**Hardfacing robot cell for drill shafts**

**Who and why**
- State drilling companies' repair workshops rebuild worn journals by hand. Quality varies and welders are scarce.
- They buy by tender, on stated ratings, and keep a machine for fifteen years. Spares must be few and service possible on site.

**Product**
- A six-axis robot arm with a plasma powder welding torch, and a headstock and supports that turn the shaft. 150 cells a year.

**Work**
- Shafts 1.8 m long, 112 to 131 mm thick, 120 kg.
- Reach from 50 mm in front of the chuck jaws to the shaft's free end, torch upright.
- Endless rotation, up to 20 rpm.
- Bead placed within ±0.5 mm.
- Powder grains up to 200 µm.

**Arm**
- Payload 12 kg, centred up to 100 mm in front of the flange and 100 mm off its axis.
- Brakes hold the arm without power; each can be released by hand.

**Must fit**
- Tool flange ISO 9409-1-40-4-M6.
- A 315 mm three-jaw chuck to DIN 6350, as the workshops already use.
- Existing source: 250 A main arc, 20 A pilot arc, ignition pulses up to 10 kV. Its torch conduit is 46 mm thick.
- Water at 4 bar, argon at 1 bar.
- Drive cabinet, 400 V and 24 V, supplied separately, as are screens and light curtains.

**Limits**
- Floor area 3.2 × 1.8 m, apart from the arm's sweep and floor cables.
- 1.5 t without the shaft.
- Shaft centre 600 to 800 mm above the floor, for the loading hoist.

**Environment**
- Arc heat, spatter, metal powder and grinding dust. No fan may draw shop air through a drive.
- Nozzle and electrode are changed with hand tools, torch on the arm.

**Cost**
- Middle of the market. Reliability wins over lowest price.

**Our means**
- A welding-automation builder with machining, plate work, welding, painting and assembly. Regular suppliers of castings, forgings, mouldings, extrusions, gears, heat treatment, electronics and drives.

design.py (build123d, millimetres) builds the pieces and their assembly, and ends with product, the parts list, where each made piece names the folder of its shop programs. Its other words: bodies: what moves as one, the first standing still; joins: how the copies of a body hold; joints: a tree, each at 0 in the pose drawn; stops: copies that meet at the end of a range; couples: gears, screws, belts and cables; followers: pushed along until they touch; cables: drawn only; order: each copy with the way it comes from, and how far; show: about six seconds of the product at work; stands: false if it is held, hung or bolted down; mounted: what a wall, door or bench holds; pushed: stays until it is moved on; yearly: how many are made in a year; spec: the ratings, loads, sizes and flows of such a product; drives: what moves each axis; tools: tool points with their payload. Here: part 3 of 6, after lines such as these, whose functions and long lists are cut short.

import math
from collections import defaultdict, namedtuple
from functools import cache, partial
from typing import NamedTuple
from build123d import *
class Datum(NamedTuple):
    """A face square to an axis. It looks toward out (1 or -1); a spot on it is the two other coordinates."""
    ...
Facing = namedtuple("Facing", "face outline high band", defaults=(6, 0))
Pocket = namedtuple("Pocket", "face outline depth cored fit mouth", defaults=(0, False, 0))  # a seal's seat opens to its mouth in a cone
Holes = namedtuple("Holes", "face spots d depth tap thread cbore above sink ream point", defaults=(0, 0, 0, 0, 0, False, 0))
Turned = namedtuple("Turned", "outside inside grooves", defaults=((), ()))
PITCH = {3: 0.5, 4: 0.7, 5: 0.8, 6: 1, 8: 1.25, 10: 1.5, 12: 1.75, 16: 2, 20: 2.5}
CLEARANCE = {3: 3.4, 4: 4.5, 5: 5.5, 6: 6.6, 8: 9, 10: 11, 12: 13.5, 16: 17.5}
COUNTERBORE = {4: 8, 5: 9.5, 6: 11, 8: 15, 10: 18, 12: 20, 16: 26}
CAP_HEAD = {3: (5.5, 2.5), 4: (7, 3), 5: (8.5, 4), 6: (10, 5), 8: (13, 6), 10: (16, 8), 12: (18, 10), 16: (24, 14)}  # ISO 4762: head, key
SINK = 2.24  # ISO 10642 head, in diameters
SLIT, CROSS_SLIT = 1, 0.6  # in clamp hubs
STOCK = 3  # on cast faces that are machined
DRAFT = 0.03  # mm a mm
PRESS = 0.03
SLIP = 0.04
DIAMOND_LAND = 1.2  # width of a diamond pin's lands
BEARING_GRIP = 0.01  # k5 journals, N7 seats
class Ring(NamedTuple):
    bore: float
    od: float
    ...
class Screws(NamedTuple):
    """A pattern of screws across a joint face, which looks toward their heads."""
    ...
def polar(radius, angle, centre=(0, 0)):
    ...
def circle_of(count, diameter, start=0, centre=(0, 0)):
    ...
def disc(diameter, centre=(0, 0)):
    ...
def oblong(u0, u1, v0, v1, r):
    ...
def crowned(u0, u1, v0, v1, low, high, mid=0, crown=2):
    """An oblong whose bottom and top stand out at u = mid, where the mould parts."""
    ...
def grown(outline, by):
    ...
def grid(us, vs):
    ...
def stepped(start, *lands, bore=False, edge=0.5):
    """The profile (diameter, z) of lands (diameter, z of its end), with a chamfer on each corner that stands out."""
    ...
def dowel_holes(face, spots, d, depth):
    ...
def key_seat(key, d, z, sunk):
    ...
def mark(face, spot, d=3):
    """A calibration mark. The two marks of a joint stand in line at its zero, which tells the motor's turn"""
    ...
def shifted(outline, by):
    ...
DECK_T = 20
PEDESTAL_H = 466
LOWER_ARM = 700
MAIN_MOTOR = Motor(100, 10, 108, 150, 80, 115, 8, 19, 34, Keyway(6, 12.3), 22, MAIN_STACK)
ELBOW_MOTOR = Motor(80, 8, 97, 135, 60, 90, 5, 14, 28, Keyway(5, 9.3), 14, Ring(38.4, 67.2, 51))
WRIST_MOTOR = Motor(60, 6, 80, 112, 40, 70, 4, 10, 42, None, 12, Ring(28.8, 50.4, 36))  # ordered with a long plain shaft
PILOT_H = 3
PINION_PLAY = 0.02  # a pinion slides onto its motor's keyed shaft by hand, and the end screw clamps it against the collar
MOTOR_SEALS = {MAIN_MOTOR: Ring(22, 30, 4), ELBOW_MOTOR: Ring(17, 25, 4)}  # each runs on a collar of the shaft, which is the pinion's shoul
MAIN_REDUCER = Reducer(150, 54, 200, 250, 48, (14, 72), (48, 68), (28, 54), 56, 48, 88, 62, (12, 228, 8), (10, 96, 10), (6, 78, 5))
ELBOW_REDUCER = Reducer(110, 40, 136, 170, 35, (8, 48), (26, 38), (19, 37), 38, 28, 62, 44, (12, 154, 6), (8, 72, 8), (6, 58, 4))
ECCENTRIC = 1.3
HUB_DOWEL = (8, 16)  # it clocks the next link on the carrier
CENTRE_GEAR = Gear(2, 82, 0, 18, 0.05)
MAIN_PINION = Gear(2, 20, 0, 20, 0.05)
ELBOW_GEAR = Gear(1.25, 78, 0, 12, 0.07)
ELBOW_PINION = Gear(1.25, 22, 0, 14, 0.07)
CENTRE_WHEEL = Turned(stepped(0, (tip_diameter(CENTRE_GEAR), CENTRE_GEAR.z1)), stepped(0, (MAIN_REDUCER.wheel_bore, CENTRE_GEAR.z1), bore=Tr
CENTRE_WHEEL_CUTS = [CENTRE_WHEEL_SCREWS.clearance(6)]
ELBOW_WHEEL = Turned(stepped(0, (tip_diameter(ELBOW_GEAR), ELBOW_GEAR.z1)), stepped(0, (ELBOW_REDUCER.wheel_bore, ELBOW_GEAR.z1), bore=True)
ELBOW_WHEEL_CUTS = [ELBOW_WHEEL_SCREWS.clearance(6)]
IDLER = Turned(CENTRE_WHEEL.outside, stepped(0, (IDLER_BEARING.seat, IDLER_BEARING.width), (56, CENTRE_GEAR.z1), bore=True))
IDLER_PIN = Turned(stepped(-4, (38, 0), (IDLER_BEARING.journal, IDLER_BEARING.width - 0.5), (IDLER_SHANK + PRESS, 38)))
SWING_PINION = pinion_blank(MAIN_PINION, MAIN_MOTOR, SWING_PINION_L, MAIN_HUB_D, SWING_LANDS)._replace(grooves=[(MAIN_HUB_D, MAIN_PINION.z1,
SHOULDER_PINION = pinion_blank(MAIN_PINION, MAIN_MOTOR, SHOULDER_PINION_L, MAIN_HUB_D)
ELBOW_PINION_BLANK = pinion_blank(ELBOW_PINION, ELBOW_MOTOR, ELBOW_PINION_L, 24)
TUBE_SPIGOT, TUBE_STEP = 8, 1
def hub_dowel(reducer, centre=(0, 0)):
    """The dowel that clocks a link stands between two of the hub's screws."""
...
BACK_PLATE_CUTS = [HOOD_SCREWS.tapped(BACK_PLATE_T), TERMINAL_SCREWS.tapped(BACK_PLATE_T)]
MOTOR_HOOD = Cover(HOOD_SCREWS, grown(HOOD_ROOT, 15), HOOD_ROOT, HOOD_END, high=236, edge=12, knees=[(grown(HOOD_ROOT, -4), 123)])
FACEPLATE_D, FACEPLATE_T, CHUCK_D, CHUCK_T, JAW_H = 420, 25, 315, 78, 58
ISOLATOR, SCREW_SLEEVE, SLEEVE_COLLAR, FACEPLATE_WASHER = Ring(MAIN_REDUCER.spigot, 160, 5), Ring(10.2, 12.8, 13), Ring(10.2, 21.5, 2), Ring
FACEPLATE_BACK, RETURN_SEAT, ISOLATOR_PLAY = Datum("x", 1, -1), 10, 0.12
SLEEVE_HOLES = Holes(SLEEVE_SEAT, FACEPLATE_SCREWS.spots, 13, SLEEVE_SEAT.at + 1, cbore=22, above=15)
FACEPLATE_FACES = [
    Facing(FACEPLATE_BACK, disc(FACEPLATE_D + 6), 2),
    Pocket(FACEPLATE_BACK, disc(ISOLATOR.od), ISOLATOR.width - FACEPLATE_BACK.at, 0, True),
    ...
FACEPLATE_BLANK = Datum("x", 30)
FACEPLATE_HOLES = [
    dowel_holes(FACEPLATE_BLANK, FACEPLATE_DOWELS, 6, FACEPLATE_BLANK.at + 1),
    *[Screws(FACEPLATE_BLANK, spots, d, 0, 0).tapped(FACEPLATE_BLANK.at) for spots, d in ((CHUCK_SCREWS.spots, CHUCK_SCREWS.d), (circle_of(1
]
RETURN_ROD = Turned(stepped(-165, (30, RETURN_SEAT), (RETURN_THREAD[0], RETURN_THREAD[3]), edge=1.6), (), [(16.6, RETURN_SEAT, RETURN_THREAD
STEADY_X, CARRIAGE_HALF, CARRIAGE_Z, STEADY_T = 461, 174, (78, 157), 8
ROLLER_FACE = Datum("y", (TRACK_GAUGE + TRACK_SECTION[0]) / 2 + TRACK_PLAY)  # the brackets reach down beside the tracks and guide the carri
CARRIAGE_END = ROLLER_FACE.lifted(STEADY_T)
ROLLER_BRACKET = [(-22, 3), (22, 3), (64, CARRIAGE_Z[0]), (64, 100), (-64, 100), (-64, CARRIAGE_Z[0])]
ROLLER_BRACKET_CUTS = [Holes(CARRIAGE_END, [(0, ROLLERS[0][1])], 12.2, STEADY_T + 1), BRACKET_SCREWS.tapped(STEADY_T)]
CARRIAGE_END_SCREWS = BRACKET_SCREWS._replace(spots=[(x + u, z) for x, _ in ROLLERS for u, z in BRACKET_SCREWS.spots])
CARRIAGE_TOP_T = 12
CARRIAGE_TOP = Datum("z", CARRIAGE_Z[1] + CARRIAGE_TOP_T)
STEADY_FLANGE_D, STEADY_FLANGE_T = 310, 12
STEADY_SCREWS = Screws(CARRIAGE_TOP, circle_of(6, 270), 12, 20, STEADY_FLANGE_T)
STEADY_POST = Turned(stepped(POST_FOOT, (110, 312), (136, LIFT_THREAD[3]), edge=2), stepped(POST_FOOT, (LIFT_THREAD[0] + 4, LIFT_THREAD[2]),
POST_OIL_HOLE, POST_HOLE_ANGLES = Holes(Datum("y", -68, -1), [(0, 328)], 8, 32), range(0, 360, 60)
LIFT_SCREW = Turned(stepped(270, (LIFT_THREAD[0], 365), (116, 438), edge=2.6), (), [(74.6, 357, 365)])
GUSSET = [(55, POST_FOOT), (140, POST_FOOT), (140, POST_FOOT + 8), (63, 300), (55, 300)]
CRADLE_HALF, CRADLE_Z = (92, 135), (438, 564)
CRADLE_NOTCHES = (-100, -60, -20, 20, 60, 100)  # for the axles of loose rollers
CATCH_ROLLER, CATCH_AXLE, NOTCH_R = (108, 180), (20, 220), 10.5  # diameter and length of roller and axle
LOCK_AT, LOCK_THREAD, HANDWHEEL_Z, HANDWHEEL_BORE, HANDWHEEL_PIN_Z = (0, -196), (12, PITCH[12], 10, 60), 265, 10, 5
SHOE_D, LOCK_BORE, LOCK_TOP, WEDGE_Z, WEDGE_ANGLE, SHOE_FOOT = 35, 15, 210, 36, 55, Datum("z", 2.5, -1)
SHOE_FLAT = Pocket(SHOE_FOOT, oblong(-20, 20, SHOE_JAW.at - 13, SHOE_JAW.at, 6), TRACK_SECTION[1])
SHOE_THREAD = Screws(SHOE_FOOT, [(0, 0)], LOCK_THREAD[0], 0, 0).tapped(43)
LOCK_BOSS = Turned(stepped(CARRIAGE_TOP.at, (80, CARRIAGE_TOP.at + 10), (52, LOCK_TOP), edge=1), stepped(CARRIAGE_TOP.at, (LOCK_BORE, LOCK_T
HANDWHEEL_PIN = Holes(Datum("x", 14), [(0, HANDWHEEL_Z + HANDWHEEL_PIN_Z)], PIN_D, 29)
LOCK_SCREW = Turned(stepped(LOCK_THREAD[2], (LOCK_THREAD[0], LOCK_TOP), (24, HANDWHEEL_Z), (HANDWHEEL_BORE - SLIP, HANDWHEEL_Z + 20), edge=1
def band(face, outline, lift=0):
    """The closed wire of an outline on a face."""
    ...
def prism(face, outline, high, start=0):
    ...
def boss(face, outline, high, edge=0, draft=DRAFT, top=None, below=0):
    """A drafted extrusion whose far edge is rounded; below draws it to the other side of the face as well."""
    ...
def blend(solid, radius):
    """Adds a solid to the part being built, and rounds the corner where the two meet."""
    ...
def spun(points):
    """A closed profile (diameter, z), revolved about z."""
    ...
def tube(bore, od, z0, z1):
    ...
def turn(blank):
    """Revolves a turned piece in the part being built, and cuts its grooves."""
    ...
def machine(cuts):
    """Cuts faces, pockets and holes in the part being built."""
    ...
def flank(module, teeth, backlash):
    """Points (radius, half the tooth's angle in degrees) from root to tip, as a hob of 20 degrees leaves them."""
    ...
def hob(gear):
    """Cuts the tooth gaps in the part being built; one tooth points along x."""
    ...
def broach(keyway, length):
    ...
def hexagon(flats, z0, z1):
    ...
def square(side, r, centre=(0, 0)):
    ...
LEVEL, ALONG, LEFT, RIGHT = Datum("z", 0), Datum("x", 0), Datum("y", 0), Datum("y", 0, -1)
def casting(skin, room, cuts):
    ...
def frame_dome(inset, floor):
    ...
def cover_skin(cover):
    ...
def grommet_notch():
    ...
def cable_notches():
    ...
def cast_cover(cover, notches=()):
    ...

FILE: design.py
def make_cable_cover():
    return cast_cover(CABLE_COVER, cable_notches())


def arm_beam(inset):
    outlines = [crowned(y0 + inset, y1 - inset, inset - half, half - inset, 20 - inset, 20 - inset, ARM_PARTING) for _, half, y0, y1 in ARM_ROWS]
    return Solid.make_loft([band(LEVEL, [(x, y, r) for y, x, r in outline[::-1]], row[0]) for outline, row in zip(outlines, ARM_ROWS)])


def horn(outline):
    return boss(Datum("y", ARM_PARTING, -1), outline, 16 if outline is ELBOW_HORN else 3, draft=0.018, below=HORN_END - ARM_PARTING)


@cache
def lower_arm_skin():
    parting = Datum("y", ARM_PARTING, -1)
    with BuildPart() as skin:
        add(arm_beam(0))
        for barrel in BARRELS:
            blend(boss(parting, disc(barrel.d, (0, barrel.z)), ARM_PARTING - ARM_CAP_FACE.at + STOCK, below=ARM_Y + STOCK - ARM_PARTING), 10)
        for y, spots in ARM_BOSSES:
            for spot in spots:
                blend(boss(parting.lifted(12), disc(26, spot), ARM_PARTING - y - 10, draft=0.11), 4)
        add([horn(SHOULDER_HORN), horn(ELBOW_HORN)])
    return skin.part


@cache
def lower_arm_room():
    with BuildPart() as room:
        add(arm_beam(ARM_WALL) & prism(LEVEL, square(600, 1), LOWER_ARM, 30))
        for y, spots in ARM_BOSSES:
            for spot in spots:
                add(boss(Datum("y", y), disc(24, spot), 24, 4), mode=Mode.SUBTRACT)
        add(boss(ELBOW_BUFFER_SCREW.face.back, disc(24, ELBOW_BUFFER_SCREW.spots[0]), 20, 4), mode=Mode.SUBTRACT)
        for barrel in BARRELS:
            add(prism(ARM_FACE.back, disc(barrel.room + 8, (0, barrel.z)), ARM_Y - ARM_FLOOR), mode=Mode.SUBTRACT)
            add(boss(ARM_CAP_FACE.lifted(STOCK + 2).back, disc(barrel.room, (0, barrel.z)), ARM_FLOOR - ARM_CAP_FACE.at + STOCK + 2, draft=0.01))
            add(prism(ARM_FACE, disc(barrel.port, (0, barrel.z)), STOCK, ARM_FLOOR - ARM_Y - 1))
    return room.part


def make_lower_arm():
    return casting(lower_arm_skin(), lower_arm_room(), LOWER_ARM_CUTS + LOWER_ARM_JIG_CUTS)

def housing_body(inset):
    return Solid.make_loft([band(ALONG, grown(crowned(*row[1:]), -inset), row[0]) for row in HOUSING_ROWS])


@cache
def elbow_housing_skin():
    with BuildPart() as skin:
        add(housing_body(0))
        blend(boss(RIGHT.lifted(20), disc(ELBOW_REDUCER.od + 10), STOCK - ELBOW_SEAT.at - 20), 4)
        add(boss(LEFT, grown(SIDE_COVER_FLANGE, 2), HOUSING_SIDE.at + STOCK, draft=0.02))
        blend(boss(RIGHT.lifted(50), disc(34, ELBOW_LUG), -ELBOW_LUG_Y - 50, 2, 0.05), 3)
        blend(boss(RIGHT.lifted(60), REAR_BOSS, -REAR_BOSS_Y - 60, 4, 0.05), 2)
        add(boss(RIGHT, PLUG_PAD, PLUG_PAD_W, 1.5, below=1))
    return skin.part


@cache
def elbow_housing_room():
    with BuildPart() as room:
        add(housing_body(HOUSING_WALL) & prism(ALONG, square(400, 1), GEAR_FLOOR.at - GEAR_FLOOR_T, HOUSING_REAR.at + 18))
        add(prism(HOUSING_REAR, grown(REAR_OUTLINE, -17), STOCK, -20))
        add(prism(RIGHT, disc(ELBOW_REDUCER.od + 4), 90, 60), mode=Mode.SUBTRACT)
        add(prism(RIGHT, disc(ELBOW_REDUCER.pilot + 10), 90, -ELBOW_MOTOR_FACE.at + 1), mode=Mode.SUBTRACT)
        add(prism(RIGHT, oblong(-42, 42, -130, ELBOW_MOTOR_AT[1] + 42, 13), 90, -ELBOW_MOTOR_FACE.at - 2), mode=Mode.SUBTRACT)
        add(prism(RIGHT, [(0, 66, 12), (0, 100, 12)], 90, -ELBOW_PLUGS[0].spots[0][1] - 11), mode=Mode.SUBTRACT)  # carries the oil hole across to the gear room
        add(prism(LEFT, disc(28, CLIP_SCREW.spots[0]), 100, CLIP_SCREW.face.at - 24), mode=Mode.SUBTRACT)
        add(prism(HOLLOW_LUG, [(-34, 0, 12), (0, 0, 16)], 2, -HOLLOW_NEEDLES.width - 4), mode=Mode.SUBTRACT)
        for spot in SIDE_COVER_SCREWS.spots:
            add(prism(HOUSING_SIDE, disc(13, spot), 0, -20), mode=Mode.SUBTRACT)
        add(prism(LEFT, grown(SIDE_COVER_FLANGE, -14), HOUSING_SIDE.at + STOCK, 30))
        add(prism(RIGHT, disc(ELBOW_REDUCER.pilot - 2 * STOCK), STOCK - ELBOW_SEAT.at, -ELBOW_FLOOR.at))
        add(prism(RIGHT, disc(36, ELBOW_MOTOR_AT), 68, 20))
        add(prism(RIGHT, disc(39), 50, 20))
    return room.part


def make_elbow_housing():
    return casting(elbow_housing_skin(), elbow_housing_room(), HOUSING_CUTS + HOUSING_JIG_CUTS)


def make_side_cover():
    return cast_cover(SIDE_COVER)


def make_rear_cover():
    return cast_cover(REAR_COVER)


def forearm_cone(inset):
    return Solid.make_loft([Wire([Edge.make_ellipse(high - inset + 0.01, wide - inset, Plane((x, 0, z), (0, 0, -1), (1, 0, 0)))]) for x, wide, high, z in FOREARM_ROWS], ruled=True)


@cache
def forearm_skin():
    with BuildPart() as skin:
        add(boss(HOUSING_FRONT.lifted(-STOCK), grown(FRONT_OUTLINE, 0.5), FOREARM_FLANGE_T + STOCK, 9))
        blend(forearm_cone(0), 6)
        add(boss(HOUSING_FRONT, FOREARM_BOSS, FOREARM_BOSS_H, 3))
    return skin.part


@cache
def forearm_room():
    with BuildPart() as room:
        add(forearm_cone(FOREARM_WALL) & prism(ALONG, square(300, 1), ROLL_BEARING_X - ROLL_BEARING.width - 6, HOUSING_FRONT.at + ROLL_BEARING.width + 6))
        add(prism(ALONG, disc(ROLL_BEARING.od - 7), FOREARM_END.at + STOCK, HOUSING_FRONT.at - STOCK))
    return room.part


def make_forearm():
    return casting(forearm_skin(), forearm_room(), [*FOREARM_CUTS, FOREARM_MARK])


@cache
def wrist_fork_skin():
    side = WRIST_SIDE.at - STOCK
    with BuildPart() as skin:
        sections = [crowned(-high, high, -wide, wide, r, r, crown=(high - r) * DRAFT) for _, wide, high, r in NECK_ROWS]
        add(Solid.make_loft([band(ALONG, [(y, z, r) for z, y, r in outline[::-1]], row[0]) for outline, row in zip(sections, NECK_ROWS)]))
        blend(LEFT.seat() * spun([(0, side), (2 * WRIST_R, side), (2 * WRIST_R, WRIST_HALF - 1, 26), (0, WRIST_HALF + 1)]), 12)
        for way in (1, -1):
            scoop = spun([(0, SCOOP_FROM), (SCOOP_D, SCOOP_FROM, 3), (SCOOP_D + 30, SCOOP_FROM + 50), (0, SCOOP_FROM + 50)])
            add(Rot(0, 90 + way * SCOOP_ANGLE, 0) * scoop, mode=Mode.SUBTRACT)
    return skin.part


@cache
def wrist_fork_room():
    with BuildPart() as room:
        add(boss(WRIST_JOINT.lifted(STOCK).back, grown(FORK_CUTS[1].outline, -STOCK), FORK_CUTS[1].depth))
        add(boss(INPUT_FLOOR.lifted(STOCK + 1).back, [(0, -1, 12), (27, 16, 8), (-27, 16, 8)], 29, 5))
        add(boss(WRIST_SIDE.lifted(STOCK).back, disc(TILT_CORE), TRUNNION_Y - WRIST_SIDE.at, 3, 0.012))
    return room.part


def make_wrist_fork():
    return casting(wrist_fork_skin(), wrist_fork_room(), [*FORK_CUTS, FORK_MARK])


# ---------------------------------------------------------------- turned, hobbed and cut pieces of the arm


def turned_piece(blank, cuts=(), gear=None, keyway=None):
    with BuildPart() as piece:
        turn(blank)
        machine(cuts)
        if keyway:
            broach(keyway, blank.outside[-1][1])
        if gear:
            hob(gear)
    return piece.part


def make_stop_dog():
    return turned_piece(STOP_DOG)


def make_centre_wheel():
    return turned_piece(CENTRE_WHEEL, CENTRE_WHEEL_CUTS, CENTRE_GEAR)


def make_idler():
    return turned_piece(IDLER, gear=CENTRE_GEAR)


def make_idler_pin():
    return turned_piece(IDLER_PIN)


def make_elbow_wheel():
    return turned_piece(ELBOW_WHEEL, ELBOW_WHEEL_CUTS, ELBOW_GEAR)


def make_swing_pinion():
    return turned_piece(SWING_PINION, gear=MAIN_PINION, keyway=MAIN_MOTOR.key)


def make_shoulder_pinion():
    return turned_piece(SHOULDER_PINION, gear=MAIN_PINION, keyway=MAIN_MOTOR.key)


def make_elbow_pinion():
    return turned_piece(ELBOW_PINION_BLANK, gear=ELBOW_PINION, keyway=ELBOW_MOTOR.key)


def make_main_cable_tube():
    return turned_piece(MAIN_TUBE)


def make_elbow_cable_tube():
    return turned_piece(ELBOW_TUBE)


def make_shoulder_cap():
    return turned_piece(CAPS[SHOULDER_BARREL], CAP_CUTS[SHOULDER_BARREL])


def make_elbow_cap():
    return turned_piece(CAPS[ELBOW_BARREL], CAP_CUTS[ELBOW_BARREL])


def make_lay_shaft():
    return turned_piece(LAY_SHAFT, [LAY_KEY_SEAT], LAY_PINION)


def make_roll_wheel():
    return turned_piece(ROLL_WHEEL, gear=ROLL_GEAR, keyway=ROLL_KEYWAY)


def make_roll_shaft():
    return turned_piece(ROLL_SHAFT, ROLL_SHAFT_CUTS + ROLL_SHAFT_END_CUTS)


def make_hollow_shaft():
    return turned_piece(Turned(HOLLOW_PROFILE, [(HOLLOW_SHAFT.bore, 0), (HOLLOW_SHAFT.bore, HOLLOW_SHAFT.width)]), HOLLOW_SHAFT_CUTS)


def make_central_shaft():
    return turned_piece(Turned(CENTRAL_PROFILE), CENTRAL_SHAFT_END_CUTS)


def make_shaft_guard():
    return ring(GUARD, 0)


def make_sleeve_gear():
    return turned_piece(SLEEVE_BLANK, gear=SLEEVE_GEAR)


def make_input_gear():
    return turned_piece(INPUT_BLANK, gear=INPUT_GEAR, keyway=INPUT_KEYWAY)


def make_central_gear():
    return turned_piece(CENTRAL_BLANK, gear=CENTRAL_GEAR)


def make_pinion_nut():
    return turned_piece(PINION_NUT, [PINION_NUT_HOLES])


def make_wrist_adapter():
    return turned_piece(ADAPTER, [*ADAPTER_CUTS, ADAPTER_MARK])


def make_wrist_cover():
    return turned_piece(WRIST_COVER, WRIST_COVER_CUTS)


def make_tilt_housing():
    return turned_piece(TILT_HOUSING, [*TILT_HOUSING_CUTS, TILT_THREAD, TILT_MARK])


def make_bearing_retainer():
    return turned_piece(RETAINER, [RETAINER_HOLES])


def make_bevel_shaft():
    return turned_piece(BEVEL_SHAFT, BEVEL_SHAFT_CUTS)


def make_flange_shaft():
    return turned_piece(FLANGE_SHAFT, [*FLANGE_SHAFT_CUTS, FLANGE_MARK])


def plate(face, outline, thickness, windows=(), cuts=()):
    with BuildPart() as piece:
        extrude(Face(band(face, outline)), thickness, face.way)
        for window in windows:
            extrude(Face(band(face, window)), thickness, face.way, mode=Mode.SUBTRACT)
        machine(cuts)
    return piece.part


def bolt_holes(screws):
    return [disc(CLEARANCE[screws.d], spot) for spot in screws.spots]


def make_wheel_shim():
    holes = bolt_holes(WHEEL_SCREWS._replace(spots=WHEEL_SCREWS.spots + WHEEL_DOWELS))
    return plate(WHEEL_SCREWS.face, disc(WHEEL_SHIM.od), WHEEL_SHIM.width, [disc(WHEEL_SHIM.bore), *holes])


def make_motor_plate():
    return plate(HOUSING_REAR, REAR_OUTLINE, MOTOR_PLATE_T, [CABLE_WINDOW, HAND_WINDOW, disc(TAIL_BEARING.od - 4), *(shifted(PULLEY_WINDOW, at) for at in SLIDE_SCREWS)], MOTOR_PLATE_CUTS)


def make_motor_slide():
    slots = [[(u, v + by, CLEARANCE[5] / 2) for by in (-SLIDE_SLACK, SLIDE_TAKE_UP)] for u, v in SLIDE_SLOTS]
    return plate(SLIDE_BED, SLIDE, SLIDE_T, [disc(WRIST_MOTOR.pilot + 0.3), *slots], SLIDE_CUTS)


def panel_windows():
    (y, z), (wide, high) = POWER_AT, POWER_CUTOUT
    return [oblong(y - wide / 2, y + wide / 2, z - high / 2, z + high / 2, 2), disc(SIGNAL_HOLE + 0.3, SIGNAL_AT), *(disc(BUTTON_HOLE + 0.3, spot) for spot in BUTTONS)]


def make_connector_panel():
    return plate(BASE_REAR, PANEL, PANEL_T, panel_windows() + bolt_holes(PANEL_SCREWS), PANEL_CUTS)


def make_measurement_board():
    with BuildPart() as board:
        with BuildSketch():
            Rectangle(*BOARD_SIZE)
            with Locations(*BOARD_HOLES):
                Circle(1.6, mode=Mode.SUBTRACT)
        extrude(amount=BOARD_T)
    return board.part


# ---------------------------------------------------------------- pieces of the torch


def cut_out(face, corners, thickness):
    with BuildPart() as piece:
        extrude(Face(Wire.make_polygon([face.point(corner) for corner in corners])), thickness, face.way)
    return piece.part


def make_tool_disc():
    return turned_piece(TOOL_DISC, TOOL_DISC_CUTS)


def make_torch_bracket():
    with BuildPart() as bracket:
        add(cut_out(ALONG.lifted(-BRACKET_T / 2), BRACKET, BRACKET_T))
        machine(BRACKET_CUTS)
    return bracket.part


def clamp_half(cuts):
    with BuildPart() as half:
        with Locations((0, CLAMP_GAP + CLAMP_T / 2)):
            Box(2 * CLAMP_HALF, CLAMP_T, CLAMP_H)
        machine(CLAMP_CUTS + cuts)
    return half.part


def make_clamp_seat():
    return clamp_half(CLAMP_SEAT_CUTS)


def make_clamp_cap():
    return clamp_half(CLAMP_CAP_CUTS)


def make_torch_cuff():
    return turned_piece(CUFF, CUFF_PINS)


def make_torch_handle():
    with BuildPart() as handle:
        add(tube(TORCH_D - 2 * HANDLE_WALL, TORCH_D, *HANDLE_Z))
        machine(NECK_PINS + CUFF_PINS)
    return handle.part


def make_torch_neck():
    return turned_piece(TORCH_NECK, NECK_PINS + NECK_HOLES)


def make_torch_head():
    with BuildPart() as head:
        turn(TORCH_HEAD)
        machine(TORCH_HEAD_CUTS)
        with Locations(Rot(0, 0, NECK_TURN)):
            machine(NECK_SCREW_HOLES)
    return head.part


def make_torch_tube():
    return ring(TORCH_TUBE, 0)


def make_cathode_holder():
    return turned_piece(CATHODE_HOLDER, [HOLDER_SLOT, *HOLDER_HOLES])


def make_cathode_loop():
    knee = LOOP_Z + PORT_R
    with BuildPart() as loop:
        with BuildLine(Plane.XZ) as way:
            Line((-PORT_R, knee + LOOP_LEG), (-PORT_R, knee))
            ThreePointArc((-PORT_R, knee), (0, LOOP_Z), (PORT_R, knee))
            Line((PORT_R, knee), (PORT_R, knee + LOOP_LEG))
        with BuildSketch(Plane((-PORT_R, 0, knee + LOOP_LEG))):
            Circle(TORCH_TUBE.od / 2)
            Circle(TORCH_TUBE.bore / 2, mode=Mode.SUBTRACT)
        sweep(path=way.line)
    return loop.part


def powder_bores():
    """The axes of the nozzle's two powder bores, from where they meet in the arc."""
    return [Pos(0, 0, TORCH_TIP - POWDER_FOCUS) * Rot(0, way * POWDER_ANGLE, 0) for way in (1, -1)]

def make_nozzle():
    with BuildPart() as nozzle:
        turn(NOZZLE)
        machine(NOZZLE_FLATS)
        with Locations(*powder_bores()):
            add(tube(0, POWDER_BORE, 0, 22), mode=Mode.SUBTRACT)
    return nozzle.part


def make_gas_cup():
    return turned_piece(GAS_CUP)


# ---------------------------------------------------------------- pieces of the deck, the stands and the headstock


def moved(screws, by):
    return screws._replace(spots=[(u + by[0], v + by[1]) for u, v in screws.spots])


DECK_CUTS = [screws.tapped(DECK_T) for screws in (PEDESTAL_SCREWS, DECK_BOND_SCREW, moved(COLUMN_SCREWS, COLUMN_AT), moved(RISER_SCREWS, RISER_AT))]
UNDER_HEAD = moved(HEAD_SCREWS, (HEAD_X - RISER_AT[0], 0))._replace(face=Datum("z", RISER_H, -1))
RISER_TOP_CUTS = [
    Facing(UNDER_HEAD.face.back, oblong(-102, 102, -177, 177, 18), 3),
    UNDER_HEAD.from_below()._replace(depth=RISER_TOP_T + 0.5),
    dowel_holes(UNDER_HEAD.face.back, [(x + HEAD_X - RISER_AT[0], y) for x, y in HEAD_DOWELS], 10, 10),
]


def make_deck():
    return plate(DECK_TOP.lifted(-DECK_T), DECK, DECK_T, [disc(26, spot) for spot in ANCHORS], DECK_CUTS)


def make_track():
    with BuildPart() as track:
        with BuildSketch(Plane.YZ.offset(TRACK_X[0])):
            Rectangle(*TRACK_SECTION, align=(Align.CENTER, Align.MIN))
        extrude(amount=TRACK_X[1] - TRACK_X[0])
    return track.part


def make_track_stop():
    with BuildPart() as stop:
        Box(*TRACK_STOP, align=(Align.MIN, Align.CENTER, Align.MIN))
    return stop.part


def box_tube(section, top, cuts=()):
    wide, deep, wall, corner = section
    with BuildPart() as piece:
        with BuildSketch(Plane.XY.offset(FOOT_T)):
            RectangleRounded(wide, deep, corner)
            RectangleRounded(wide - 2 * wall, deep - 2 * wall, corner - wall, mode=Mode.SUBTRACT)
        extrude(amount=top - FOOT_T)
        machine(cuts)
    return piece.part


def make_pedestal_foot():
    return plate(DECK_TOP, disc(PEDESTAL_FOOT_D), FOOT_T, [disc(200)], [PEDESTAL_SCREWS.clearance()])


def make_pedestal_tube():
    return box_tube(PEDESTAL_TUBE, PEDESTAL_H - PEDESTAL_TOP_T)


def make_pedestal_top():
    return plate(LEVEL.lifted(-PEDESTAL_TOP_T), disc(PEDESTAL_TOP_D), PEDESTAL_TOP_T, [disc(PEDESTAL_WINDOW)], PEDESTAL_TOP_CUTS)


def make_column_foot():
    return plate(DECK_TOP, COLUMN_FOOT, FOOT_T, [disc(50)], [COLUMN_SCREWS.clearance()])


def make_column_tube():
    return box_tube(COLUMN_TUBE, COLUMN_H - COLUMN_TOP_T)


def make_column_top():
    return plate(FEEDER_SCREWS.face, COLUMN_TOP, COLUMN_TOP_T, cuts=[FEEDER_SCREWS.clearance()])


def make_riser_foot():
    return plate(DECK_TOP, RISER_FOOT, FOOT_T, [oblong(-75, 75, -145, 145, 20)], [RISER_SCREWS.clearance()])


def make_riser_tube():
    return box_tube(RISER_TUBE, RISER_H - RISER_TOP_T, [HAND_HOLE])


def make_riser_top():
    wide, deep, _, corner = RISER_TUBE
    return plate(LEVEL.lifted(RISER_H - RISER_TOP_T), oblong(-wide / 2, wide / 2, -deep / 2, deep / 2, corner), RISER_TOP_T, cuts=RISER_TOP_CUTS)


@cache
def head_housing_skin():
    front, back = HEAD_FRONT.lifted(STOCK).back, HEAD_BACK.lifted(STOCK).back
    with BuildPart() as skin:
        for outline, long in ((HEAD, front.at - back.at), (HEAD_BAND, front.at - back.at), (HEAD_BULGE, HEAD_BULGE_L), (HEAD_EARS, HEAD_EARS_L)):
            add(boss(front, outline, long, draft=0.018))
        add(boss(front, FOOT_RELIEF, front.at - back.at, draft=-0.018), mode=Mode.SUBTRACT)
    return skin.part


@cache
def head_housing_recesses():
    front = HEAD_FRONT.lifted(STOCK).back
    with BuildPart() as room:
        for way in (1, -1):
            add(boss(front, [(way * y, z, 8) for y, z in ((85, -298), (146, -298), (146, -190))][::way], 10, 3, 0.2))
        add(boss(front, disc(MAIN_REDUCER.od), front.at - HEAD_SEAT.at - STOCK))
        add(boss(front, disc(MAIN_REDUCER.pilot - 4), front.at + SEAL_Z, 6))
        add(prism(front, disc(54), front.at - HEAD_MOTOR_FACE.at + 2))
    return room.part


@cache
def head_housing_room():
    web, back = HEAD_FRONT.lifted(-14).back, HEAD_BACK.lifted(STOCK).back
    with BuildPart() as room:
        add(boss(back, oblong(-156, 156, HEAD_FOOT.at + HEAD_FOOT_T, 168, 34), web.at - 1 - back.at, 6, 0.004))
        for spot in BACK_PLATE_SCREWS.spots:
            add(prism(web, disc(20, spot), 170), mode=Mode.SUBTRACT)
        add(boss(web, disc(MAIN_REDUCER.od + 28), 42, 8), mode=Mode.SUBTRACT)
        add(boss(web, disc(MAIN_REDUCER.pilot + 18), web.at - HEAD_MOTOR_FACE.at - 1, 8), mode=Mode.SUBTRACT)
        for pad in (square(108, 12, HEAD_MOTOR_AT), disc(122)):
            add(boss(web, pad, web.at - HEAD_MOTOR_FACE.at + 2), mode=Mode.SUBTRACT)
    return room.part


def make_headstock_housing():
    return casting(head_housing_skin(), [head_housing_room(), head_housing_recesses()], HEAD_HOUSING_FACES + HEAD_HOUSING_CUTS + HEAD_PLUG_CUTS)


def make_headstock_shield():
    return plate(HEAD_FRONT, HEAD_SHIELD, SHIELD_T, [disc(MAIN_REDUCER.pilot + 2), *bolt_holes(SHIELD_SCREWS)], [INDEX_SCREWS.tapped(SHIELD_T)])


INDEX_MARK = mark(Datum("y", INDEX_AT[0] - INDEX_BLOCK[0] / 2, -1), (-6, INDEX_AT[1]))
FACEPLATE_MARK = Pocket(FACEPLATE_BACK, disc(8, (-211, INDEX_AT[1])), 6)


def make_index_block():
    with BuildPart() as block:
        with BuildSketch(Plane(INDEX_SCREWS.face.seat(INDEX_AT))):
            Rectangle(*INDEX_BLOCK[:2])
        extrude(amount=INDEX_BLOCK[2])
        machine([INDEX_SCREWS.clearance(11), INDEX_MARK])
    return block.part


def make_headstock_back():
    return plate(HEAD_BACK, BACK_PLATE, BACK_PLATE_T, [grown(HOOD_ROOT, -5), grown(TERMINAL_BOX, -6), *bolt_holes(BACK_PLATE_SCREWS)], BACK_PLATE_CUTS)


def make_motor_hood():
    return cast_cover(MOTOR_HOOD)


def make_faceplate():
    return plate(ALONG, disc(FACEPLATE_D + 4), FACEPLATE_BLANK.at, cuts=[*FACEPLATE_FACES, *FACEPLATE_HOLES, SLEEVE_HOLES, FACEPLATE_MARK])


def make_faceplate_isolator():
    return plate(LEVEL, disc(ISOLATOR.od - ISOLATOR_PLAY), ISOLATOR.width, [disc(ISOLATOR.bore), *(disc(SLEEVE_HOLES.d, spot) for spot in SLEEVE_HOLES.spots)])


def make_return_rod():
    return turned_piece(RETURN_ROD)


def make_carriage_top():
    reach = CARRIAGE_END.at + STEADY_T
    return plate(CARRIAGE_TOP.back, oblong(-CARRIAGE_HALF, CARRIAGE_HALF, -reach, reach, 2), CARRIAGE_TOP_T, [disc(LOCK_BORE + 1, LOCK_AT)], [STEADY_SCREWS.tapped(CARRIAGE_TOP_T)])


def make_carriage_end():
    low, high = CARRIAGE_Z
    with BuildPart() as end:
        add(cut_out(CARRIAGE_END, [(-CARRIAGE_HALF, low), (-24, low), (-24, low + 12), (24, low + 12), (24, low), (CARRIAGE_HALF, low), (CARRIAGE_HALF, high), (-CARRIAGE_HALF, high)], STEADY_T))
        machine([CARRIAGE_END_SCREWS.clearance()])
    return end.part


def make_roller_bracket():
    with BuildPart() as bracket:
        add(cut_out(ROLLER_FACE, ROLLER_BRACKET, STEADY_T))
        machine(ROLLER_BRACKET_CUTS)
    return bracket.part


def upright(half, heights):
    return [(-half, heights[0]), (half, heights[0]), (half, heights[1]), (-half, heights[1])]


def make_carriage_side():
    return cut_out(ALONG.lifted(CARRIAGE_HALF - STEADY_T), upright(CARRIAGE_END.at, CARRIAGE_Z), STEADY_T)


def make_steady_flange():
    return plate(CARRIAGE_TOP, disc(STEADY_FLANGE_D), STEADY_FLANGE_T, bolt_holes(STEADY_SCREWS))


def make_steady_post():
    with BuildPart() as post:
        turn(STEADY_POST)
        with Locations(*[Rot(0, 0, angle) for angle in POST_HOLE_ANGLES]):
            machine([POST_OIL_HOLE])
    return post.part


def make_gusset():
    return cut_out(LEFT.lifted(-STEADY_T / 2), GUSSET, STEADY_T)


def make_lift_screw():
    return turned_piece(LIFT_SCREW)


def make_cradle_floor():
    return cut_out(LEVEL.lifted(CRADLE_Z[0]), upright(CRADLE_HALF[0], (STEADY_T - CRADLE_HALF[1], CRADLE_HALF[1] - STEADY_T)), STEADY_T)


def make_cradle_end():
    return cut_out(LEFT.lifted(CRADLE_HALF[1] - STEADY_T), upright(CRADLE_HALF[0], CRADLE_Z), STEADY_T)


def make_cradle_side():
    top = CRADLE_Z[1] + 10
    return plate(ALONG.lifted(CRADLE_HALF[0]), oblong(-CRADLE_HALF[1], CRADLE_HALF[1], top - 62, top, 2), STEADY_FLANGE_T, [[(y, top - 12, NOTCH_R), (y, top + 12, NOTCH_R)] for y in CRADLE_NOTCHES])


def make_lock_boss():
    return turned_piece(LOCK_BOSS)


WEDGE = Plane((0, 0, WEDGE_Z), z_dir=(0, *polar(1, 90 - WEDGE_ANGLE)))


def make_lock_tube():
    with BuildPart() as guide:
        add(tube(LOCK_BORE, SHOE_D, 0, CARRIAGE_Z[1]))
        split(bisect_by=WEDGE, keep=Keep.TOP)
    return guide.part


def make_lock_shoe():
    with BuildPart() as shoe:
        add(tube(0, SHOE_D, SHOE_FOOT.at, CARRIAGE_Z[0]))
        split(bisect_by=WEDGE, keep=Keep.BOTTOM)
        machine([SHOE_FLAT, SHOE_THREAD])
    return shoe.part


def make_lock_screw():
    return turned_piece(LOCK_SCREW, [HANDWHEEL_PIN])


# ---------------------------------------------------------------- bought parts


def bought(solids, hollows=(), cuts=()):
    with BuildPart() as piece:
        for solid in solids:
            add(solid)
        for hollow in hollows:
            add(hollow, mode=Mode.SUBTRACT)
        machine(cuts)
    return piece.part


def rod(start, end, d):
    return Solid.make_cylinder(d / 2, math.dist(start, end), Plane(start, z_dir=Vector(end) - Vector(start)))


@cache
def screw(standard, d, length):
    head, key = CAP_HEAD[d]
    shank = [(0, -length), (d - PITCH[d], -length), (d, PITCH[d] / 2 - length)]
    crown, key = {
        "ISO4762": ([(d, 0), (head, 0), (head, 0.9 * d), (head - 0.2 * d, d)], key),
        "ISO7380": ([(d, 0), (1.9 * d, 0), (1.9 * d, 0.1 * d), (1.5 * d, 0.4 * d), (0.8 * d, 0.55 * d)], key - 1),
        "ISO10642": ([(d, (1 - SINK) * d / 2), (SINK * d, 0)], key - 0.5),
        "ISO4026": ([(d, 0)], d / 2),
        "socket plug": ([(d, 0)], d / 2),
        "collar plug": ([(d, 0), (d + 5, 0), (d + 5, 3)], d / 2),
    }[standard]
    top = crown[-1][1]
    return bought([spun([*shank, *crown, (0, top)])], [hexagon(key, top - d / 2, top)])


@cache
def ring(size, edge=0.5):
    """A washer, bush, seal or dowel pin."""
    return turned_piece(Turned(stepped(0, (size.od, size.width), edge=edge), stepped(0, (size.bore, size.width), bore=True, edge=0) if size.bore else ()))


@cache
def bearing_ring(size, kind, outer):
    pitch, deep, wide = (size.bore + size.od) / 2, (size.od - size.bore) / 2, size.width
    bore, od = (pitch + 0.4 * deep, size.od) if outer else (size.bore, pitch - 0.4 * deep)
    play = 0.02 * outer
    if kind == "taper":
        lean, race = 0.25 * deep, pitch + 0.35 * deep + 2 * play
        lands = [(size.od - 1, wide), (size.od, wide - 0.5), (size.od, 0.5), (size.od - 1, 0)] if outer else [(size.bore + 1, wide - 0.5), (size.bore, wide - 1), (size.bore, 0.5), (size.bore + 1, 0)]
        return bought([spun([(race + lean, 0), (race + lean, 0.5), (race - lean, wide - 0.5), *[(race - lean, wide)] * outer, *lands])])
    rows = (0.27, 0.73) if kind == "double" else (0.5,)
    balls = [Pos(0, 0, wide * row) * Solid.make_torus(pitch / 2, min(0.28 * deep, 0.4 * wide / len(rows)) + play) for row in rows]
    body = spun([*stepped(0, (od, wide), edge=0.5 * outer), *stepped(0, (bore, wide), bore=True, edge=0.5 * (not outer))[::-1]])
    return bought([body], balls) if outer else bought([body, *balls])


@cache
def lip_seal(size):
    bore, od, wide = size
    return bought([spun([(bore + 2, 0), (od - 1, 0), (od, 0.5), (od, wide - 0.5), (od - 1, wide), (od - 2.4, wide), (od - 2.4, 1.5), (bore + 3.2, 1.5), (bore + 3, wide - 1), (bore + 1, wide - 1), (bore - 0.4, wide - 1.6), (bore - 0.4, wide - 2)])])


def double_lip_seal(size):
    """Its dust lip is at its back, z = 0."""
    bore, od, wide = size
    case = [(bore + 1, 0), (od - 0.4, 0), (od, 0.4), (od, wide - 0.4), (od - 0.4, wide), (od - 2.4, wide), (od - 2.4, 1.5), (bore + 3.2, 1.5)]
    lips = [(bore + 3, wide - 0.5), (bore + 1, wide - 0.5), (bore - 0.4, wide - 1.1), (bore - 0.4, wide - 1.5), (bore + 1.4, 1.4), (bore - 0.2, 0.5), (bore - 0.2, 0.2)]
    return bought([spun(case + lips)])


def diamond_pin(d, length):
    """Its shank is oversize; its upper half is a slip fit, and is relieved to two lands, which lie along x."""
    half = [(d / 2, -DIAMOND_LAND / 2), (d / 2, DIAMOND_LAND / 2), (0, 0.4 * d)]
    rhombus = cut_out(LEVEL.lifted(length / 2), [*half, *((-x, -y) for x, y in half)], length)
    return bought([ring(Ring(0, d - SLIP, length)), tube(0, d + PRESS, 2, length / 2)], [tube(0, 2 * d, length / 2, length) - rhombus])


def needle_bearing(size):
    """A drawn cup, which is over size until it is pressed in."""
    return ring(Ring(size.bore + SLIP, size.od + 2 * PRESS, size.width))


def v_ring(size):
    """Its body grips the hub, and its lip presses on the face that it runs on."""
    bore, od, wide = size
    return bought([spun([(bore - 0.6, 0), (od, 0), (od, wide * 0.5), (bore + 5, wide * 0.6), (od, wide - 0.6), (od - 0.6, wide + 0.3), (bore + 0.6, wide * 0.7), (bore - 0.6, wide * 0.55)])])


def parallel_key(size):
    wide, high, long = size
    return bought([prism(ALONG, [(0, way * (long - wide) / 2, (wide + PRESS) / 2) for way in (-1, 1)], high)])


def motor_holes(motor):
    return circle_of(4, motor.circle, 45)


def motor_bays(motor):
    """z of the front bearing, the stack, the rear bearing, the brake and the resolver."""
    start = motor.flange + 8
    end = start + motor.stack.width
    return (2, motor.flange), (start, end), (end + 8, end + 16), (end + 16, end + 38), (end + 44, motor.length - 8)


def motor_housing(motor):
    side, (front, _, rear, brake, _), oil_seal = motor.side, motor_bays(motor), MOTOR_SEALS.get(motor)
    relief = side * 1.414 - motor.circle + CAP_HEAD[motor.screw][0] + 2
    nose = [(oil_seal.od, oil_seal.width - PILOT_H), (oil_seal.bore + 1, front[0])] if oil_seal else [(motor.shaft + 0.2, front[0])]
    room = stepped(-PILOT_H, *nose, (2 * motor.shaft, front[1]), (motor.stack.od, rear[0]), (2 * motor.shaft, brake[0]), (0.74 * side, motor.length - 3), bore=True, edge=0)
    panels = [prism(Datum("x", way * side / 2, way), oblong(-0.24 * side, 0.24 * side, motor.flange + 4, motor.body - 8, 3), 1, -1.5) for way in (1, -1) if motor is MAIN_MOTOR]
    return bought(
        [prism(LEVEL, square(side, side / 14), motor.body), tube(0, motor.pilot - SLIP, -PILOT_H, 0), spun([(0, motor.body), (0.86 * side, motor.body), (0.84 * side, motor.length, 4), (0, motor.length)])],
        [spun([(0, -PILOT_H), *room, (0, motor.length - 3)]), *[prism(LEVEL, disc(relief, corner), motor.body, motor.flange) for corner in grid((-side / 2, side / 2), (-side / 2, side / 2))], *panels],
        [Holes(LEVEL.lifted(motor.flange), motor_holes(motor), motor.screw + 1, motor.flange)],
    )


def motor_seal(motor):
    return lip_seal(MOTOR_SEALS[motor])


def motor_stator(motor):
    (z0, z1), (bore, od, _) = motor_bays(motor)[1], motor.stack
    return bought([tube(bore, od, z0, z1), tube(bore + 0.06 * motor.side, od - 0.08 * motor.side, z0 - 6, z1 + 6)])


def shaft_screw(motor):
    return Screws(Datum("z", -motor.reach, -1), [(0, 0)], 6 if motor.shaft > 15 else 5, 12, 2.5, "ISO7380")


def motor_rotor(motor):
    nose = tube(0, motor.shaft - PINION_PLAY * bool(motor.key), -motor.reach, 0)
    solids = [nose, tube(0, motor.shaft + BEARING_GRIP * bool(motor.key), 0, motor.length - 6), tube(0, motor.stack.bore - 1.2, *motor_bays(motor)[1]), tube(0, 0.3 * motor.side, *motor_bays(motor)[4])]
    if not motor.key:
        return bought(solids)
    half, collar = motor.key.width / 2, tube(0, MOTOR_SEALS[motor].bore, -PILOT_H - 1, motor_bays(motor)[0][0] - 0.1)
    return bought([*solids, collar, prism(ALONG, [(0, 2 + half - motor.reach, half), (0, -6 - half, half)], motor.key.reach - 0.3)], cuts=[shaft_screw(motor).tapped()])


def motor_bearing(motor):
    return ring(Ring(motor.shaft + SLIP, 2 * motor.shaft, min(motor.flange - 2, 8)))


def motor_brake(motor):
    return bought([tube(motor.shaft + 1, 0.74 * motor.side, *motor_bays(motor)[3])])


def motor_resolver(motor):
    return bought([tube(0.3 * motor.side + 0.8, 0.74 * motor.side, *motor_bays(motor)[4])])


def plug_seats(motor):
    """Where the power plug and the resolver plug stand on a motor; their leads leave along x."""
    if motor is MAIN_MOTOR:
        return [Plane((0, motor.side / 2, z), (1, 0, 0), (0, 1, 0)).location for z in (46, 94)]
    return [Plane((way * 0.58 * motor.socket, motor.side / 2, motor.body - 8), (0, 0, -1), (0, 1, 0)).location for way in (-1, 1)]


def plug_mouth(motor):
    return (1.5 * motor.socket, 0, 0.65 * motor.socket)


def motor_plug(motor):
    size, (reach, _, high) = motor.socket, plug_mouth(motor)
    return bought([prism(LEVEL, square(1.1 * size, size / 4), 1.25 * size), rod((0, 0, high), (reach, 0, high), 0.8 * size), rod((0.7 * size, 0, high), (1.2 * size, 0, high), size)])


def hub_screws(reducer):
    count, circle, d = reducer.hub_screws
    return Screws(LEVEL.back, circle_of(count, circle), d, 2 * d - 4, 0)


def input_screws(reducer):
    count, circle, d = reducer.wheel_screws
    return Screws(LEVEL.lifted(reducer.wheel_z), circle_of(count, circle), d, 2 * d - 3, 0)


def posts(reducer, play=0):
    return [prism(LEVEL, disc(0.15 * reducer.pilot + play, spot), reducer.discs[1] + 1, reducer.discs[0] - 1) for spot in circle_of(3, 2 * reducer.cranks, 60)]


def race(reducer):
    return Ring(reducer.hub, reducer.pilot - 16, reducer.case[1] - reducer.discs[1] - 5)


def reducer_case(reducer):
    count, circle, d = reducer.case_screws
    (z0, z1), (d0, d1) = reducer.case, reducer.discs
    outside = stepped(z0, (reducer.pilot - SLIP, reducer.rim[0]), (reducer.od, reducer.rim[1]), (reducer.pilot - SLIP, z1))
    inside = stepped(z0, (reducer.hub + 0.2, d0 - race(reducer).width), (race(reducer).od, d0), (reducer.pilot - 26, d1), (race(reducer).od, z1), bore=True, edge=0)
    return turned_piece(Turned(outside, inside), [Holes(LEVEL.lifted(reducer.rim[1]), circle_of(count, circle, 15), CLEARANCE[d], reducer.rim[1] - reducer.rim[0])])


def reducer_bearing(reducer):
    return ring(race(reducer)._replace(bore=reducer.hub + SLIP))


def reducer_carrier(reducer):
    (d0, d1), top = reducer.discs, reducer.case[1] - 2
    journals = [prism(LEVEL, disc(0.3 * reducer.planet, spot), top, d0 - 2) for spot in circle_of(3, 2 * reducer.cranks)]
    bores = [tube(0, reducer.bore + TUBE_STEP, 0, d0), tube(0, reducer.bore + 7, 0, 3), tube(0, reducer.bore + 8, d1, top), tube(0, reducer.bore + 14, d1 + 2 - SLIP, d1 + 6 + SLIP)]
    return bought([spun([(0, 0), *stepped(0, (reducer.hub, d0)), (0, d0)]), tube(0, reducer.hub, d1, top), *posts(reducer)], bores + journals, [hub_screws(reducer).tapped()._replace(depth=2 * reducer.hub_screws[2]), dowel_holes(LEVEL.back, [hub_dowel(reducer)], HUB_DOWEL[0], HUB_DOWEL[1] / 2)])


def disc_width(reducer):
    return (reducer.discs[1] - reducer.discs[0]) / 2


def reducer_disc(reducer):
    z0 = reducer.discs[0]
    seats = [prism(LEVEL, disc(0.6 * reducer.planet, spot), z0 + 20, z0) for spot in circle_of(3, 2 * reducer.cranks)]
    return bought([tube(reducer.bore + 6, reducer.pilot - 26.2 - 2 * ECCENTRIC, z0 + 0.3, z0 + disc_width(reducer) - 0.3)], seats + posts(reducer, 4 * ECCENTRIC))


def reducer_crank(reducer):
    z0, wide, top = reducer.discs[0], disc_width(reducer), reducer.case[1]
    throws = [Pos(way * ECCENTRIC, 0, 0) * tube(0, 0.6 * reducer.planet, z0 + k * wide, z0 + (k + 1) * wide) for k, way in enumerate((1, -1))]
    return bought([tube(0, 0.3 * reducer.planet, z0 - 2, top), *throws, tube(0, reducer.planet, top - 1, top + 6)])


def reducer_input(reducer):
    top, z = reducer.case[1], reducer.wheel_z
    outside = stepped(reducer.discs[1] + 2, (reducer.bore + 14 - SLIP, reducer.discs[1] + 6), (reducer.bore + 8 - SLIP, top - 1.9), (2 * reducer.cranks - reducer.planet - 0.2, top + 7), (reducer.wheel_screws[1] + 12, z), (reducer.wheel_bore - SLIP, z + 10), edge=0)
    return turned_piece(Turned(outside, [(reducer.bore + 2, reducer.discs[1] + 2), (reducer.bore + 2, z + 10)]), [input_screws(reducer).tapped()])


def slits(od, z0, z1, across):
    """The slit along a clamp on its -x side, and the one across that half."""
    along = cut_out(LEFT.lifted(-SLIT / 2), [(0, z0), (0, z1), (-od, z1), (-od, z0)], SLIT)
    return [along, cut_out(LEVEL.lifted(across), [(0, -od), (0, od), (-od, od), (-od, -od)], CROSS_SLIT)]


def clamp_thread(screws):
    return screws.tapped(screws.length - screws.grip)


def with_clamp_hub(solids, hub, bottom=0):
    od = hub.bore + 16
    return bought([*solids, tube(0, od, hub.z, hub.end)], [tube(0, hub.bore, bottom, hub.end), *slits(od, hub.z, hub.end, hub.z)], [hub.screws.clearance(12), clamp_thread(hub.screws)])


def gearhead_case():
    nose = -GEARHEAD_FLANGE - GEARHEAD_L
    room = spun([(0, 0), (WRIST_MOTOR.pilot, 0), (WRIST_MOTOR.pilot, -3.5), (32, -3.5), (32, -46), (18 + SLIP, -46), (18 + SLIP, nose), (0, nose)])
    solids = [prism(LEVEL.back, square(WRIST_MOTOR.side, 5), GEARHEAD_FLANGE), tube(0, WRIST_MOTOR.pilot - SLIP, nose, -GEARHEAD_FLANGE)]
    to_clamp_screw = prism(RIGHT, disc(COUNTERBORE[GEARHEAD_HUB.screw], GEARHEAD_HUB.screws.spots[0]), WRIST_MOTOR.side)
    return bought(solids, [room, to_clamp_screw], [Holes(LEVEL, motor_holes(WRIST_MOTOR), CLEARANCE[4], GEARHEAD_FLANGE)])


def gearhead_sun():
    return with_clamp_hub([tube(0, 32 - SLIP, -43, GEARHEAD_HUB.z)], GEARHEAD_HUB, -43)


def gearhead_output():
    nose, (wide, high, _) = -GEARHEAD_FLANGE - GEARHEAD_L, LAY_KEY
    seat = key_seat(LAY_KEY, COUPLING.bore, nose - GEARHEAD_REACH / 2, LAY_KEY_SEAT.depth)
    return bought([tube(0, COUPLING.bore, nose - GEARHEAD_REACH, nose), tube(0, 18, nose - 0.5, -45), tube(0, 30, -45.9, -43.1), prism(seat.face, seat.outline, high - seat.depth, -wide)])

def coupling():
    with BuildPart() as sleeve:
        add(ring(COUPLING))
        broach(COUPLING_KEYWAY, COUPLING.width)
        add(slits(COUPLING.od, 0, COUPLING.width, (COUPLING.width - CROSS_SLIT) / 2), mode=Mode.SUBTRACT)
        machine([COUPLING_SCREWS.clearance(12), clamp_thread(COUPLING_SCREWS)])
    return sleeve.part


def pulley_d(teeth):
    return teeth * BELT_PITCH / math.pi - 2 * PITCH_LINE


def pulley(teeth, hub):
    flanges = [tube(0, pulley_d(teeth) + 5, z, z + 0.8) for z in (0, PULLEY_W - 0.8)] * (teeth == LARGE_PULLEY)
    return with_clamp_hub([tube(0, pulley_d(teeth), 0, PULLEY_W), *flanges], hub)


def belt():
    inside = [(0, 0, pulley_d(LARGE_PULLEY) / 2), (math.hypot(*BEND_MOTOR_AT), 0, pulley_d(SMALL_PULLEY) / 2)]
    return bought([prism(LEVEL, grown(inside, BELT_T), BELT_WIDTH)], [prism(LEVEL, inside, BELT_WIDTH)])


PINION_END, PINION_KEY_Z = Screws(Datum("z", WRIST_JOINT.at + 0.5, -1), [(0, 0)], 4, 10, END_WASHER.width + 0.5), WRIST_JOINT.at + INPUT_GEAR_L / 2


def hypoid_pinion():
    shank = stepped(PINION_END.face.at, (PINION_BEARING.journal, PINION_BEARING_X + PINION_BEARING.width), (PINION_NEEDLES.bore, -40), edge=0.3)
    return bought([spun([(0, shank[0][1]), *shank, (13, -36), (10, -25), (0, -25)])], cuts=[key_seat(INPUT_KEY, PINION_BEARING.bore, PINION_KEY_Z, INPUT_KEY_DEPTH), PINION_END.tapped()])


def hypoid_wheel():
    face, seat, back = HYPOID_Y + 5.15, WHEEL_Y + WHEEL_SHIM.width, WHEEL_Y + WHEEL_SCREWS.grip
    dish = spun([(21, seat), (TILT_NECK + 1, seat), (TILT_NECK + 1, face), (56, face), (76, face + 1.5), (76, back), (20, back), (20, seat + 0.5)])
    return bought([dish], cuts=[WHEEL_SCREWS.clearance(), dowel_holes(WHEEL_SCREWS.face.back, WHEEL_DOWELS, 4, 5)])


MITRE_THREAD = FLANGE_SCREW._replace(face=Datum("z", -FLANGE_SCREW.face.at, -1)).tapped(6.5)


def mitre_gear(driven):
    """A straight bevel gear of 45 degrees; the apex of its cone is the origin."""
    module, teeth, _, face, thinned = MITRE_GEAR
    cone = module * teeth / 2 * math.sqrt(2)
    toe, slant = 1 - face / cone, math.sqrt(0.5)

    def on_cone(high, across=0, share=1):
        return Vector((cone + high) * slant, across, (cone - high) * slant) * share

    def tooth(share):
        side = [polar(r, a) for r, a in flank(module, teeth * math.sqrt(2), thinned * module)[2:]]
        side = [(cone - 1.4 * module, side[0][1]), *side]
        sides = [[on_cone(u - cone, way * v, share) for u, v in side] for way in (1, -1)]
        return Wire([Edge.make_spline(sides[0]), Edge.make_line(sides[0][-1], sides[1][-1]), Edge.make_spline(sides[1][::-1]), Edge.make_line(sides[1][0], sides[0][0])])

    heel, tip = on_cone(-1.25 * module, share=1.01), on_cone(-1.25 * module, share=toe - 0.003)
    bearing, shoulder = (FLANGE_BEARING, MITRE_BACK) if driven else (MITRE_BEARING, MITRE_BACK - MITRE_SHIM.width)
    back = MITRE_BACK + bearing.width + (1.5 if driven else -0.5)
    with BuildPart() as gear:
        add(spun([(0, MITRE_TOE), (2 * tip.X, MITRE_TOE), (2 * heel.X, heel.Z), (bearing.bore + 5, shoulder), (bearing.journal, shoulder), (bearing.journal, back - 0.5), (bearing.bore - 1, back), (0, back)]))
        with PolarLocations(0, teeth):
            add(Solid.make_loft([tooth(1), tooth(toe)], ruled=True) & tube(0, MITRE_D, 0, back), clean=False)
        if driven:
            add([squared(MITRE_TOE, MITRE_THREAD.face.at), spun([(0, MITRE_TOE), (MITRE_BORE + 1, MITRE_TOE), (MITRE_BORE + 0.1, MITRE_TOE + 0.5), (0, MITRE_TOE + 0.5)])], mode=Mode.SUBTRACT, clean=False)
            machine([MITRE_THREAD])
        else:
            add(squared(MITRE_SCREW.face.at - 0.5, back), mode=Mode.SUBTRACT, clean=False)
            machine([MITRE_SCREW.clearance()])
    return gear.part


def squared(z0, z1):
    return tube(0, MITRE_BORE, z0, z1) & prism(LEVEL, square(MITRE_SQUARE, 1), z1, z0)


def o_ring(size):
    return bought([Solid.make_torus(sum(size) / 2, size[1] / 2)])


def shoulder_buffer():
    root, tip = SHOULDER_BUFFER_Z
    return bought([boss(Datum("z", root, -1), SHOULDER_BUFFER, root - tip, 2, 0.02)], [horn(SHOULDER_HORN)], [SHOULDER_BUFFER_SCREW.clearance()])


def elbow_buffer():
    """It lies on the arm's front, and hooks round the horn for the far end of the range."""
    (back, front), seat = ELBOW_BUFFER_X, ELBOW_BUFFER_SCREW.face.at
    hollow = cut_out(LEVEL.lifted(550), [(0, -190), (seat, -190), (seat, HORN_END), (17.9, HORN_END), (17.6, -123), (0, -123)], 80)
    return bought([boss(Datum("x", back), ELBOW_BUFFER, front - back, 4, 0.01)], [hollow], [ELBOW_BUFFER_SCREW.clearance(8)])


def power_connector():
    face, (y, z) = POWER_SCREWS.face, POWER_AT
    body = lambda wide, high: oblong(y - wide / 2, y + wide / 2, z - high / 2, z + high / 2, 3)
    return bought([prism(face, body(93, 43), 4), prism(face, body(72, 43), 28), prism(face.back, body(57, 33), SOCKET_DEPTH)], [prism(face, body(64, 35), 28, 14)], [POWER_SCREWS.clearance()])


def panel_part(hole, out, behind):
    """A socket or button with a threaded neck; z = 0 is the panel's outer face."""
    return bought([tube(0, hole, -behind, 0), spun([(0, 0), (hole + 4, 0), (hole + 4, 3), (hole - 2, 3), (hole - 2, out, 1), (0, out)])])


def guarded_button(hole, out, behind):
    """The button lies 8 down in a collar, where only a fingertip finds it."""
    return bought([panel_part(hole, out, behind), tube(hole, hole + 4, 3, out + 8)])


def screw_sleeve():
    return bought([tube(*SCREW_SLEEVE[:2], -SCREW_SLEEVE.width, 0), tube(*SLEEVE_COLLAR[:2], 0, SLEEVE_COLLAR.width)])


BOND_MOUTH = (36, 0, 6)


def bond_lug():
    return bought([prism(LEVEL, [(0, 0, 9), (16, 0, 6)], BOND_SCREW.grip), rod((15, 0, BOND_MOUTH[2]), BOND_MOUTH, 11.6)], [tube(0, 8.4, 0, BOND_SCREW.grip)])


def earth_lug():
    return bought([tube(0, 10, 0, EARTH_SCREW.grip), rod((0, 0, 2), (16, 0, 2), 1.8), rod((8, 0, 2.5), (16, 0, 2.5), 4.6)], [tube(0, 5.3, 0, 4)])


def nut(d, flats, high):
    return bought([hexagon(flats, 0, high)], [tube(0, d, 0, high)])


def lock_nut():
    return bought([ring(ROLL_NUT)], [prism(LEVEL, square(5, 0.5, spot), ROLL_NUT.width) for spot in circle_of(4, ROLL_NUT.od)])


CLIP_RISE = 42


def conduit_clip():
    hoop = Pos(0, 0, CLIP_RISE) * ALONG.seat(lift=-24) * tube(CONDUIT_D + 2, CONDUIT_D + 12, -8, 8)
    return bought([prism(LEVEL, disc(28), 8), prism(LEVEL, oblong(-32, 0, -9, 9, 2), 14, 6), prism(LEVEL, oblong(-31, -17, -8, 8, 2), CLIP_RISE - 25, 8), hoop], cuts=[CLIP_SCREW._replace(face=LEVEL, spots=[(0, 0)]).clearance(8)])


def clip_loop(bore):
    return (-bore / 2 - 9, bore / 2 + 2)


def p_clip(bore):
    y, z = clip_loop(bore)
    return bought([prism(ALONG, disc(bore + 3.8, (y, z)), 7, -7), prism(LEVEL, oblong(-6.5, 6.5, y, 7, 2), 3)], [prism(ALONG, disc(bore, (y, z)), 8, -8), tube(0, CLEARANCE[5], 0, 3)])


def foam_collar():
    """Closes the gap round the cable port."""
    around = oblong(CABLE_PORT[0] - 28, CABLE_PORT[0] + 32, -10, 80, 6)
    behind = prism(CABLE_COVER_FACE.back, square(200, 1, (0, FRAME_TOP)), 40)
    return bought([prism(LEVEL, grown(around, 8), FRAME_TOP + 16, FRAME_TOP - 6)], [prism(LEVEL, around, FRAME_TOP + 17, FRAME_TOP - 7), behind, frame_dome(0, FRAME_UNDER.at), cover_skin(CABLE_COVER)])


def lead_grommet():
    return bought([grommet_notch() & prism(LEVEL, oblong(-5, 3, -20, 20, 1), 20)], [rod((-6, y, z), (4, y, z), d) for d, y, z in GROMMET_HOLES])


def harness_grommet():
    lips = [prism(face, grown(CABLE_WINDOW, 2), 1.5) for face in (HOUSING_REAR.back, MOTOR_PLATE_FACE)]
    return bought([prism(HOUSING_REAR, grown(CABLE_WINDOW, 0.2), MOTOR_PLATE_T), *lips], [prism(HOUSING_REAR, disc(21, WINDOW_AT), 20, -5)])


def insulator():
    outside = stepped(-238, (4.8, -215), (HEAD_BORE - SLIP, HEAD_TOP.at), (11.4, HOLDER_Z[1]), edge=0.3)
    return turned_piece(Turned(outside, stepped(-238, (TUNGSTEN_D + 0.1, HOLDER_Z[0] - 0.5), (HOLDER_NOSE, HOLDER_Z[1]), bore=True, edge=0)))


def electrode():
    tip, end = TUNGSTEN_Z
    return bought([spun([(0, tip), (0.6, tip), (TUNGSTEN_D, tip + 5.5), (TUNGSTEN_D, end), (0, end)])])


def hose_nipple():
    """A socket for the tube, which ends at z = 0, and a barb inside the ferrule that is crimped on the hose."""
    socket = [(TORCH_TUBE.od + 0.1, 0), (TORCH_TUBE.od + 0.1, -NIPPLE_SOCKET), (5.6, -NIPPLE_SOCKET), (5.6, 0)]
    return bought([spun([(2.8, 0), *socket, (6.8, 1), (6.8, NIPPLE_L), (6, NIPPLE_L), (6, 2), (3.8, 2), (3.8, 8), (4.2, 8), (3.5, NIPPLE_L), (2.8, NIPPLE_L)])])


ELBOW_BARB = (0, 12, 7)


def powder_elbow():
    corner = (0, 0, ELBOW_BARB[2])
    return bought([tube(0, 5, -4, 0), tube(0, 8, 0, 10.5), rod(corner, ELBOW_BARB, 5)], [tube(0, 2.5, -4, 8), rod(corner, ELBOW_BARB, 2.4)])


def brush_holder():
    ears = prism(HEAD_MOTOR_FACE, [(0, 0, 36), *[(*spot, 9) for spot in BRUSH_SCREWS.spots]], BRUSH_SCREWS.grip)
    stud = rod(HEAD_MOTOR_FACE.point((-20, 0), 24), HEAD_MOTOR_FACE.point((-80, 0), 24), 24)
    return bought([ears, prism(HEAD_MOTOR_FACE, disc(66), 40), stud], [prism(HEAD_MOTOR_FACE, disc(30.1), 40), prism(HEAD_MOTOR_FACE, disc(52), 6)], [BRUSH_SCREWS.clearance()])
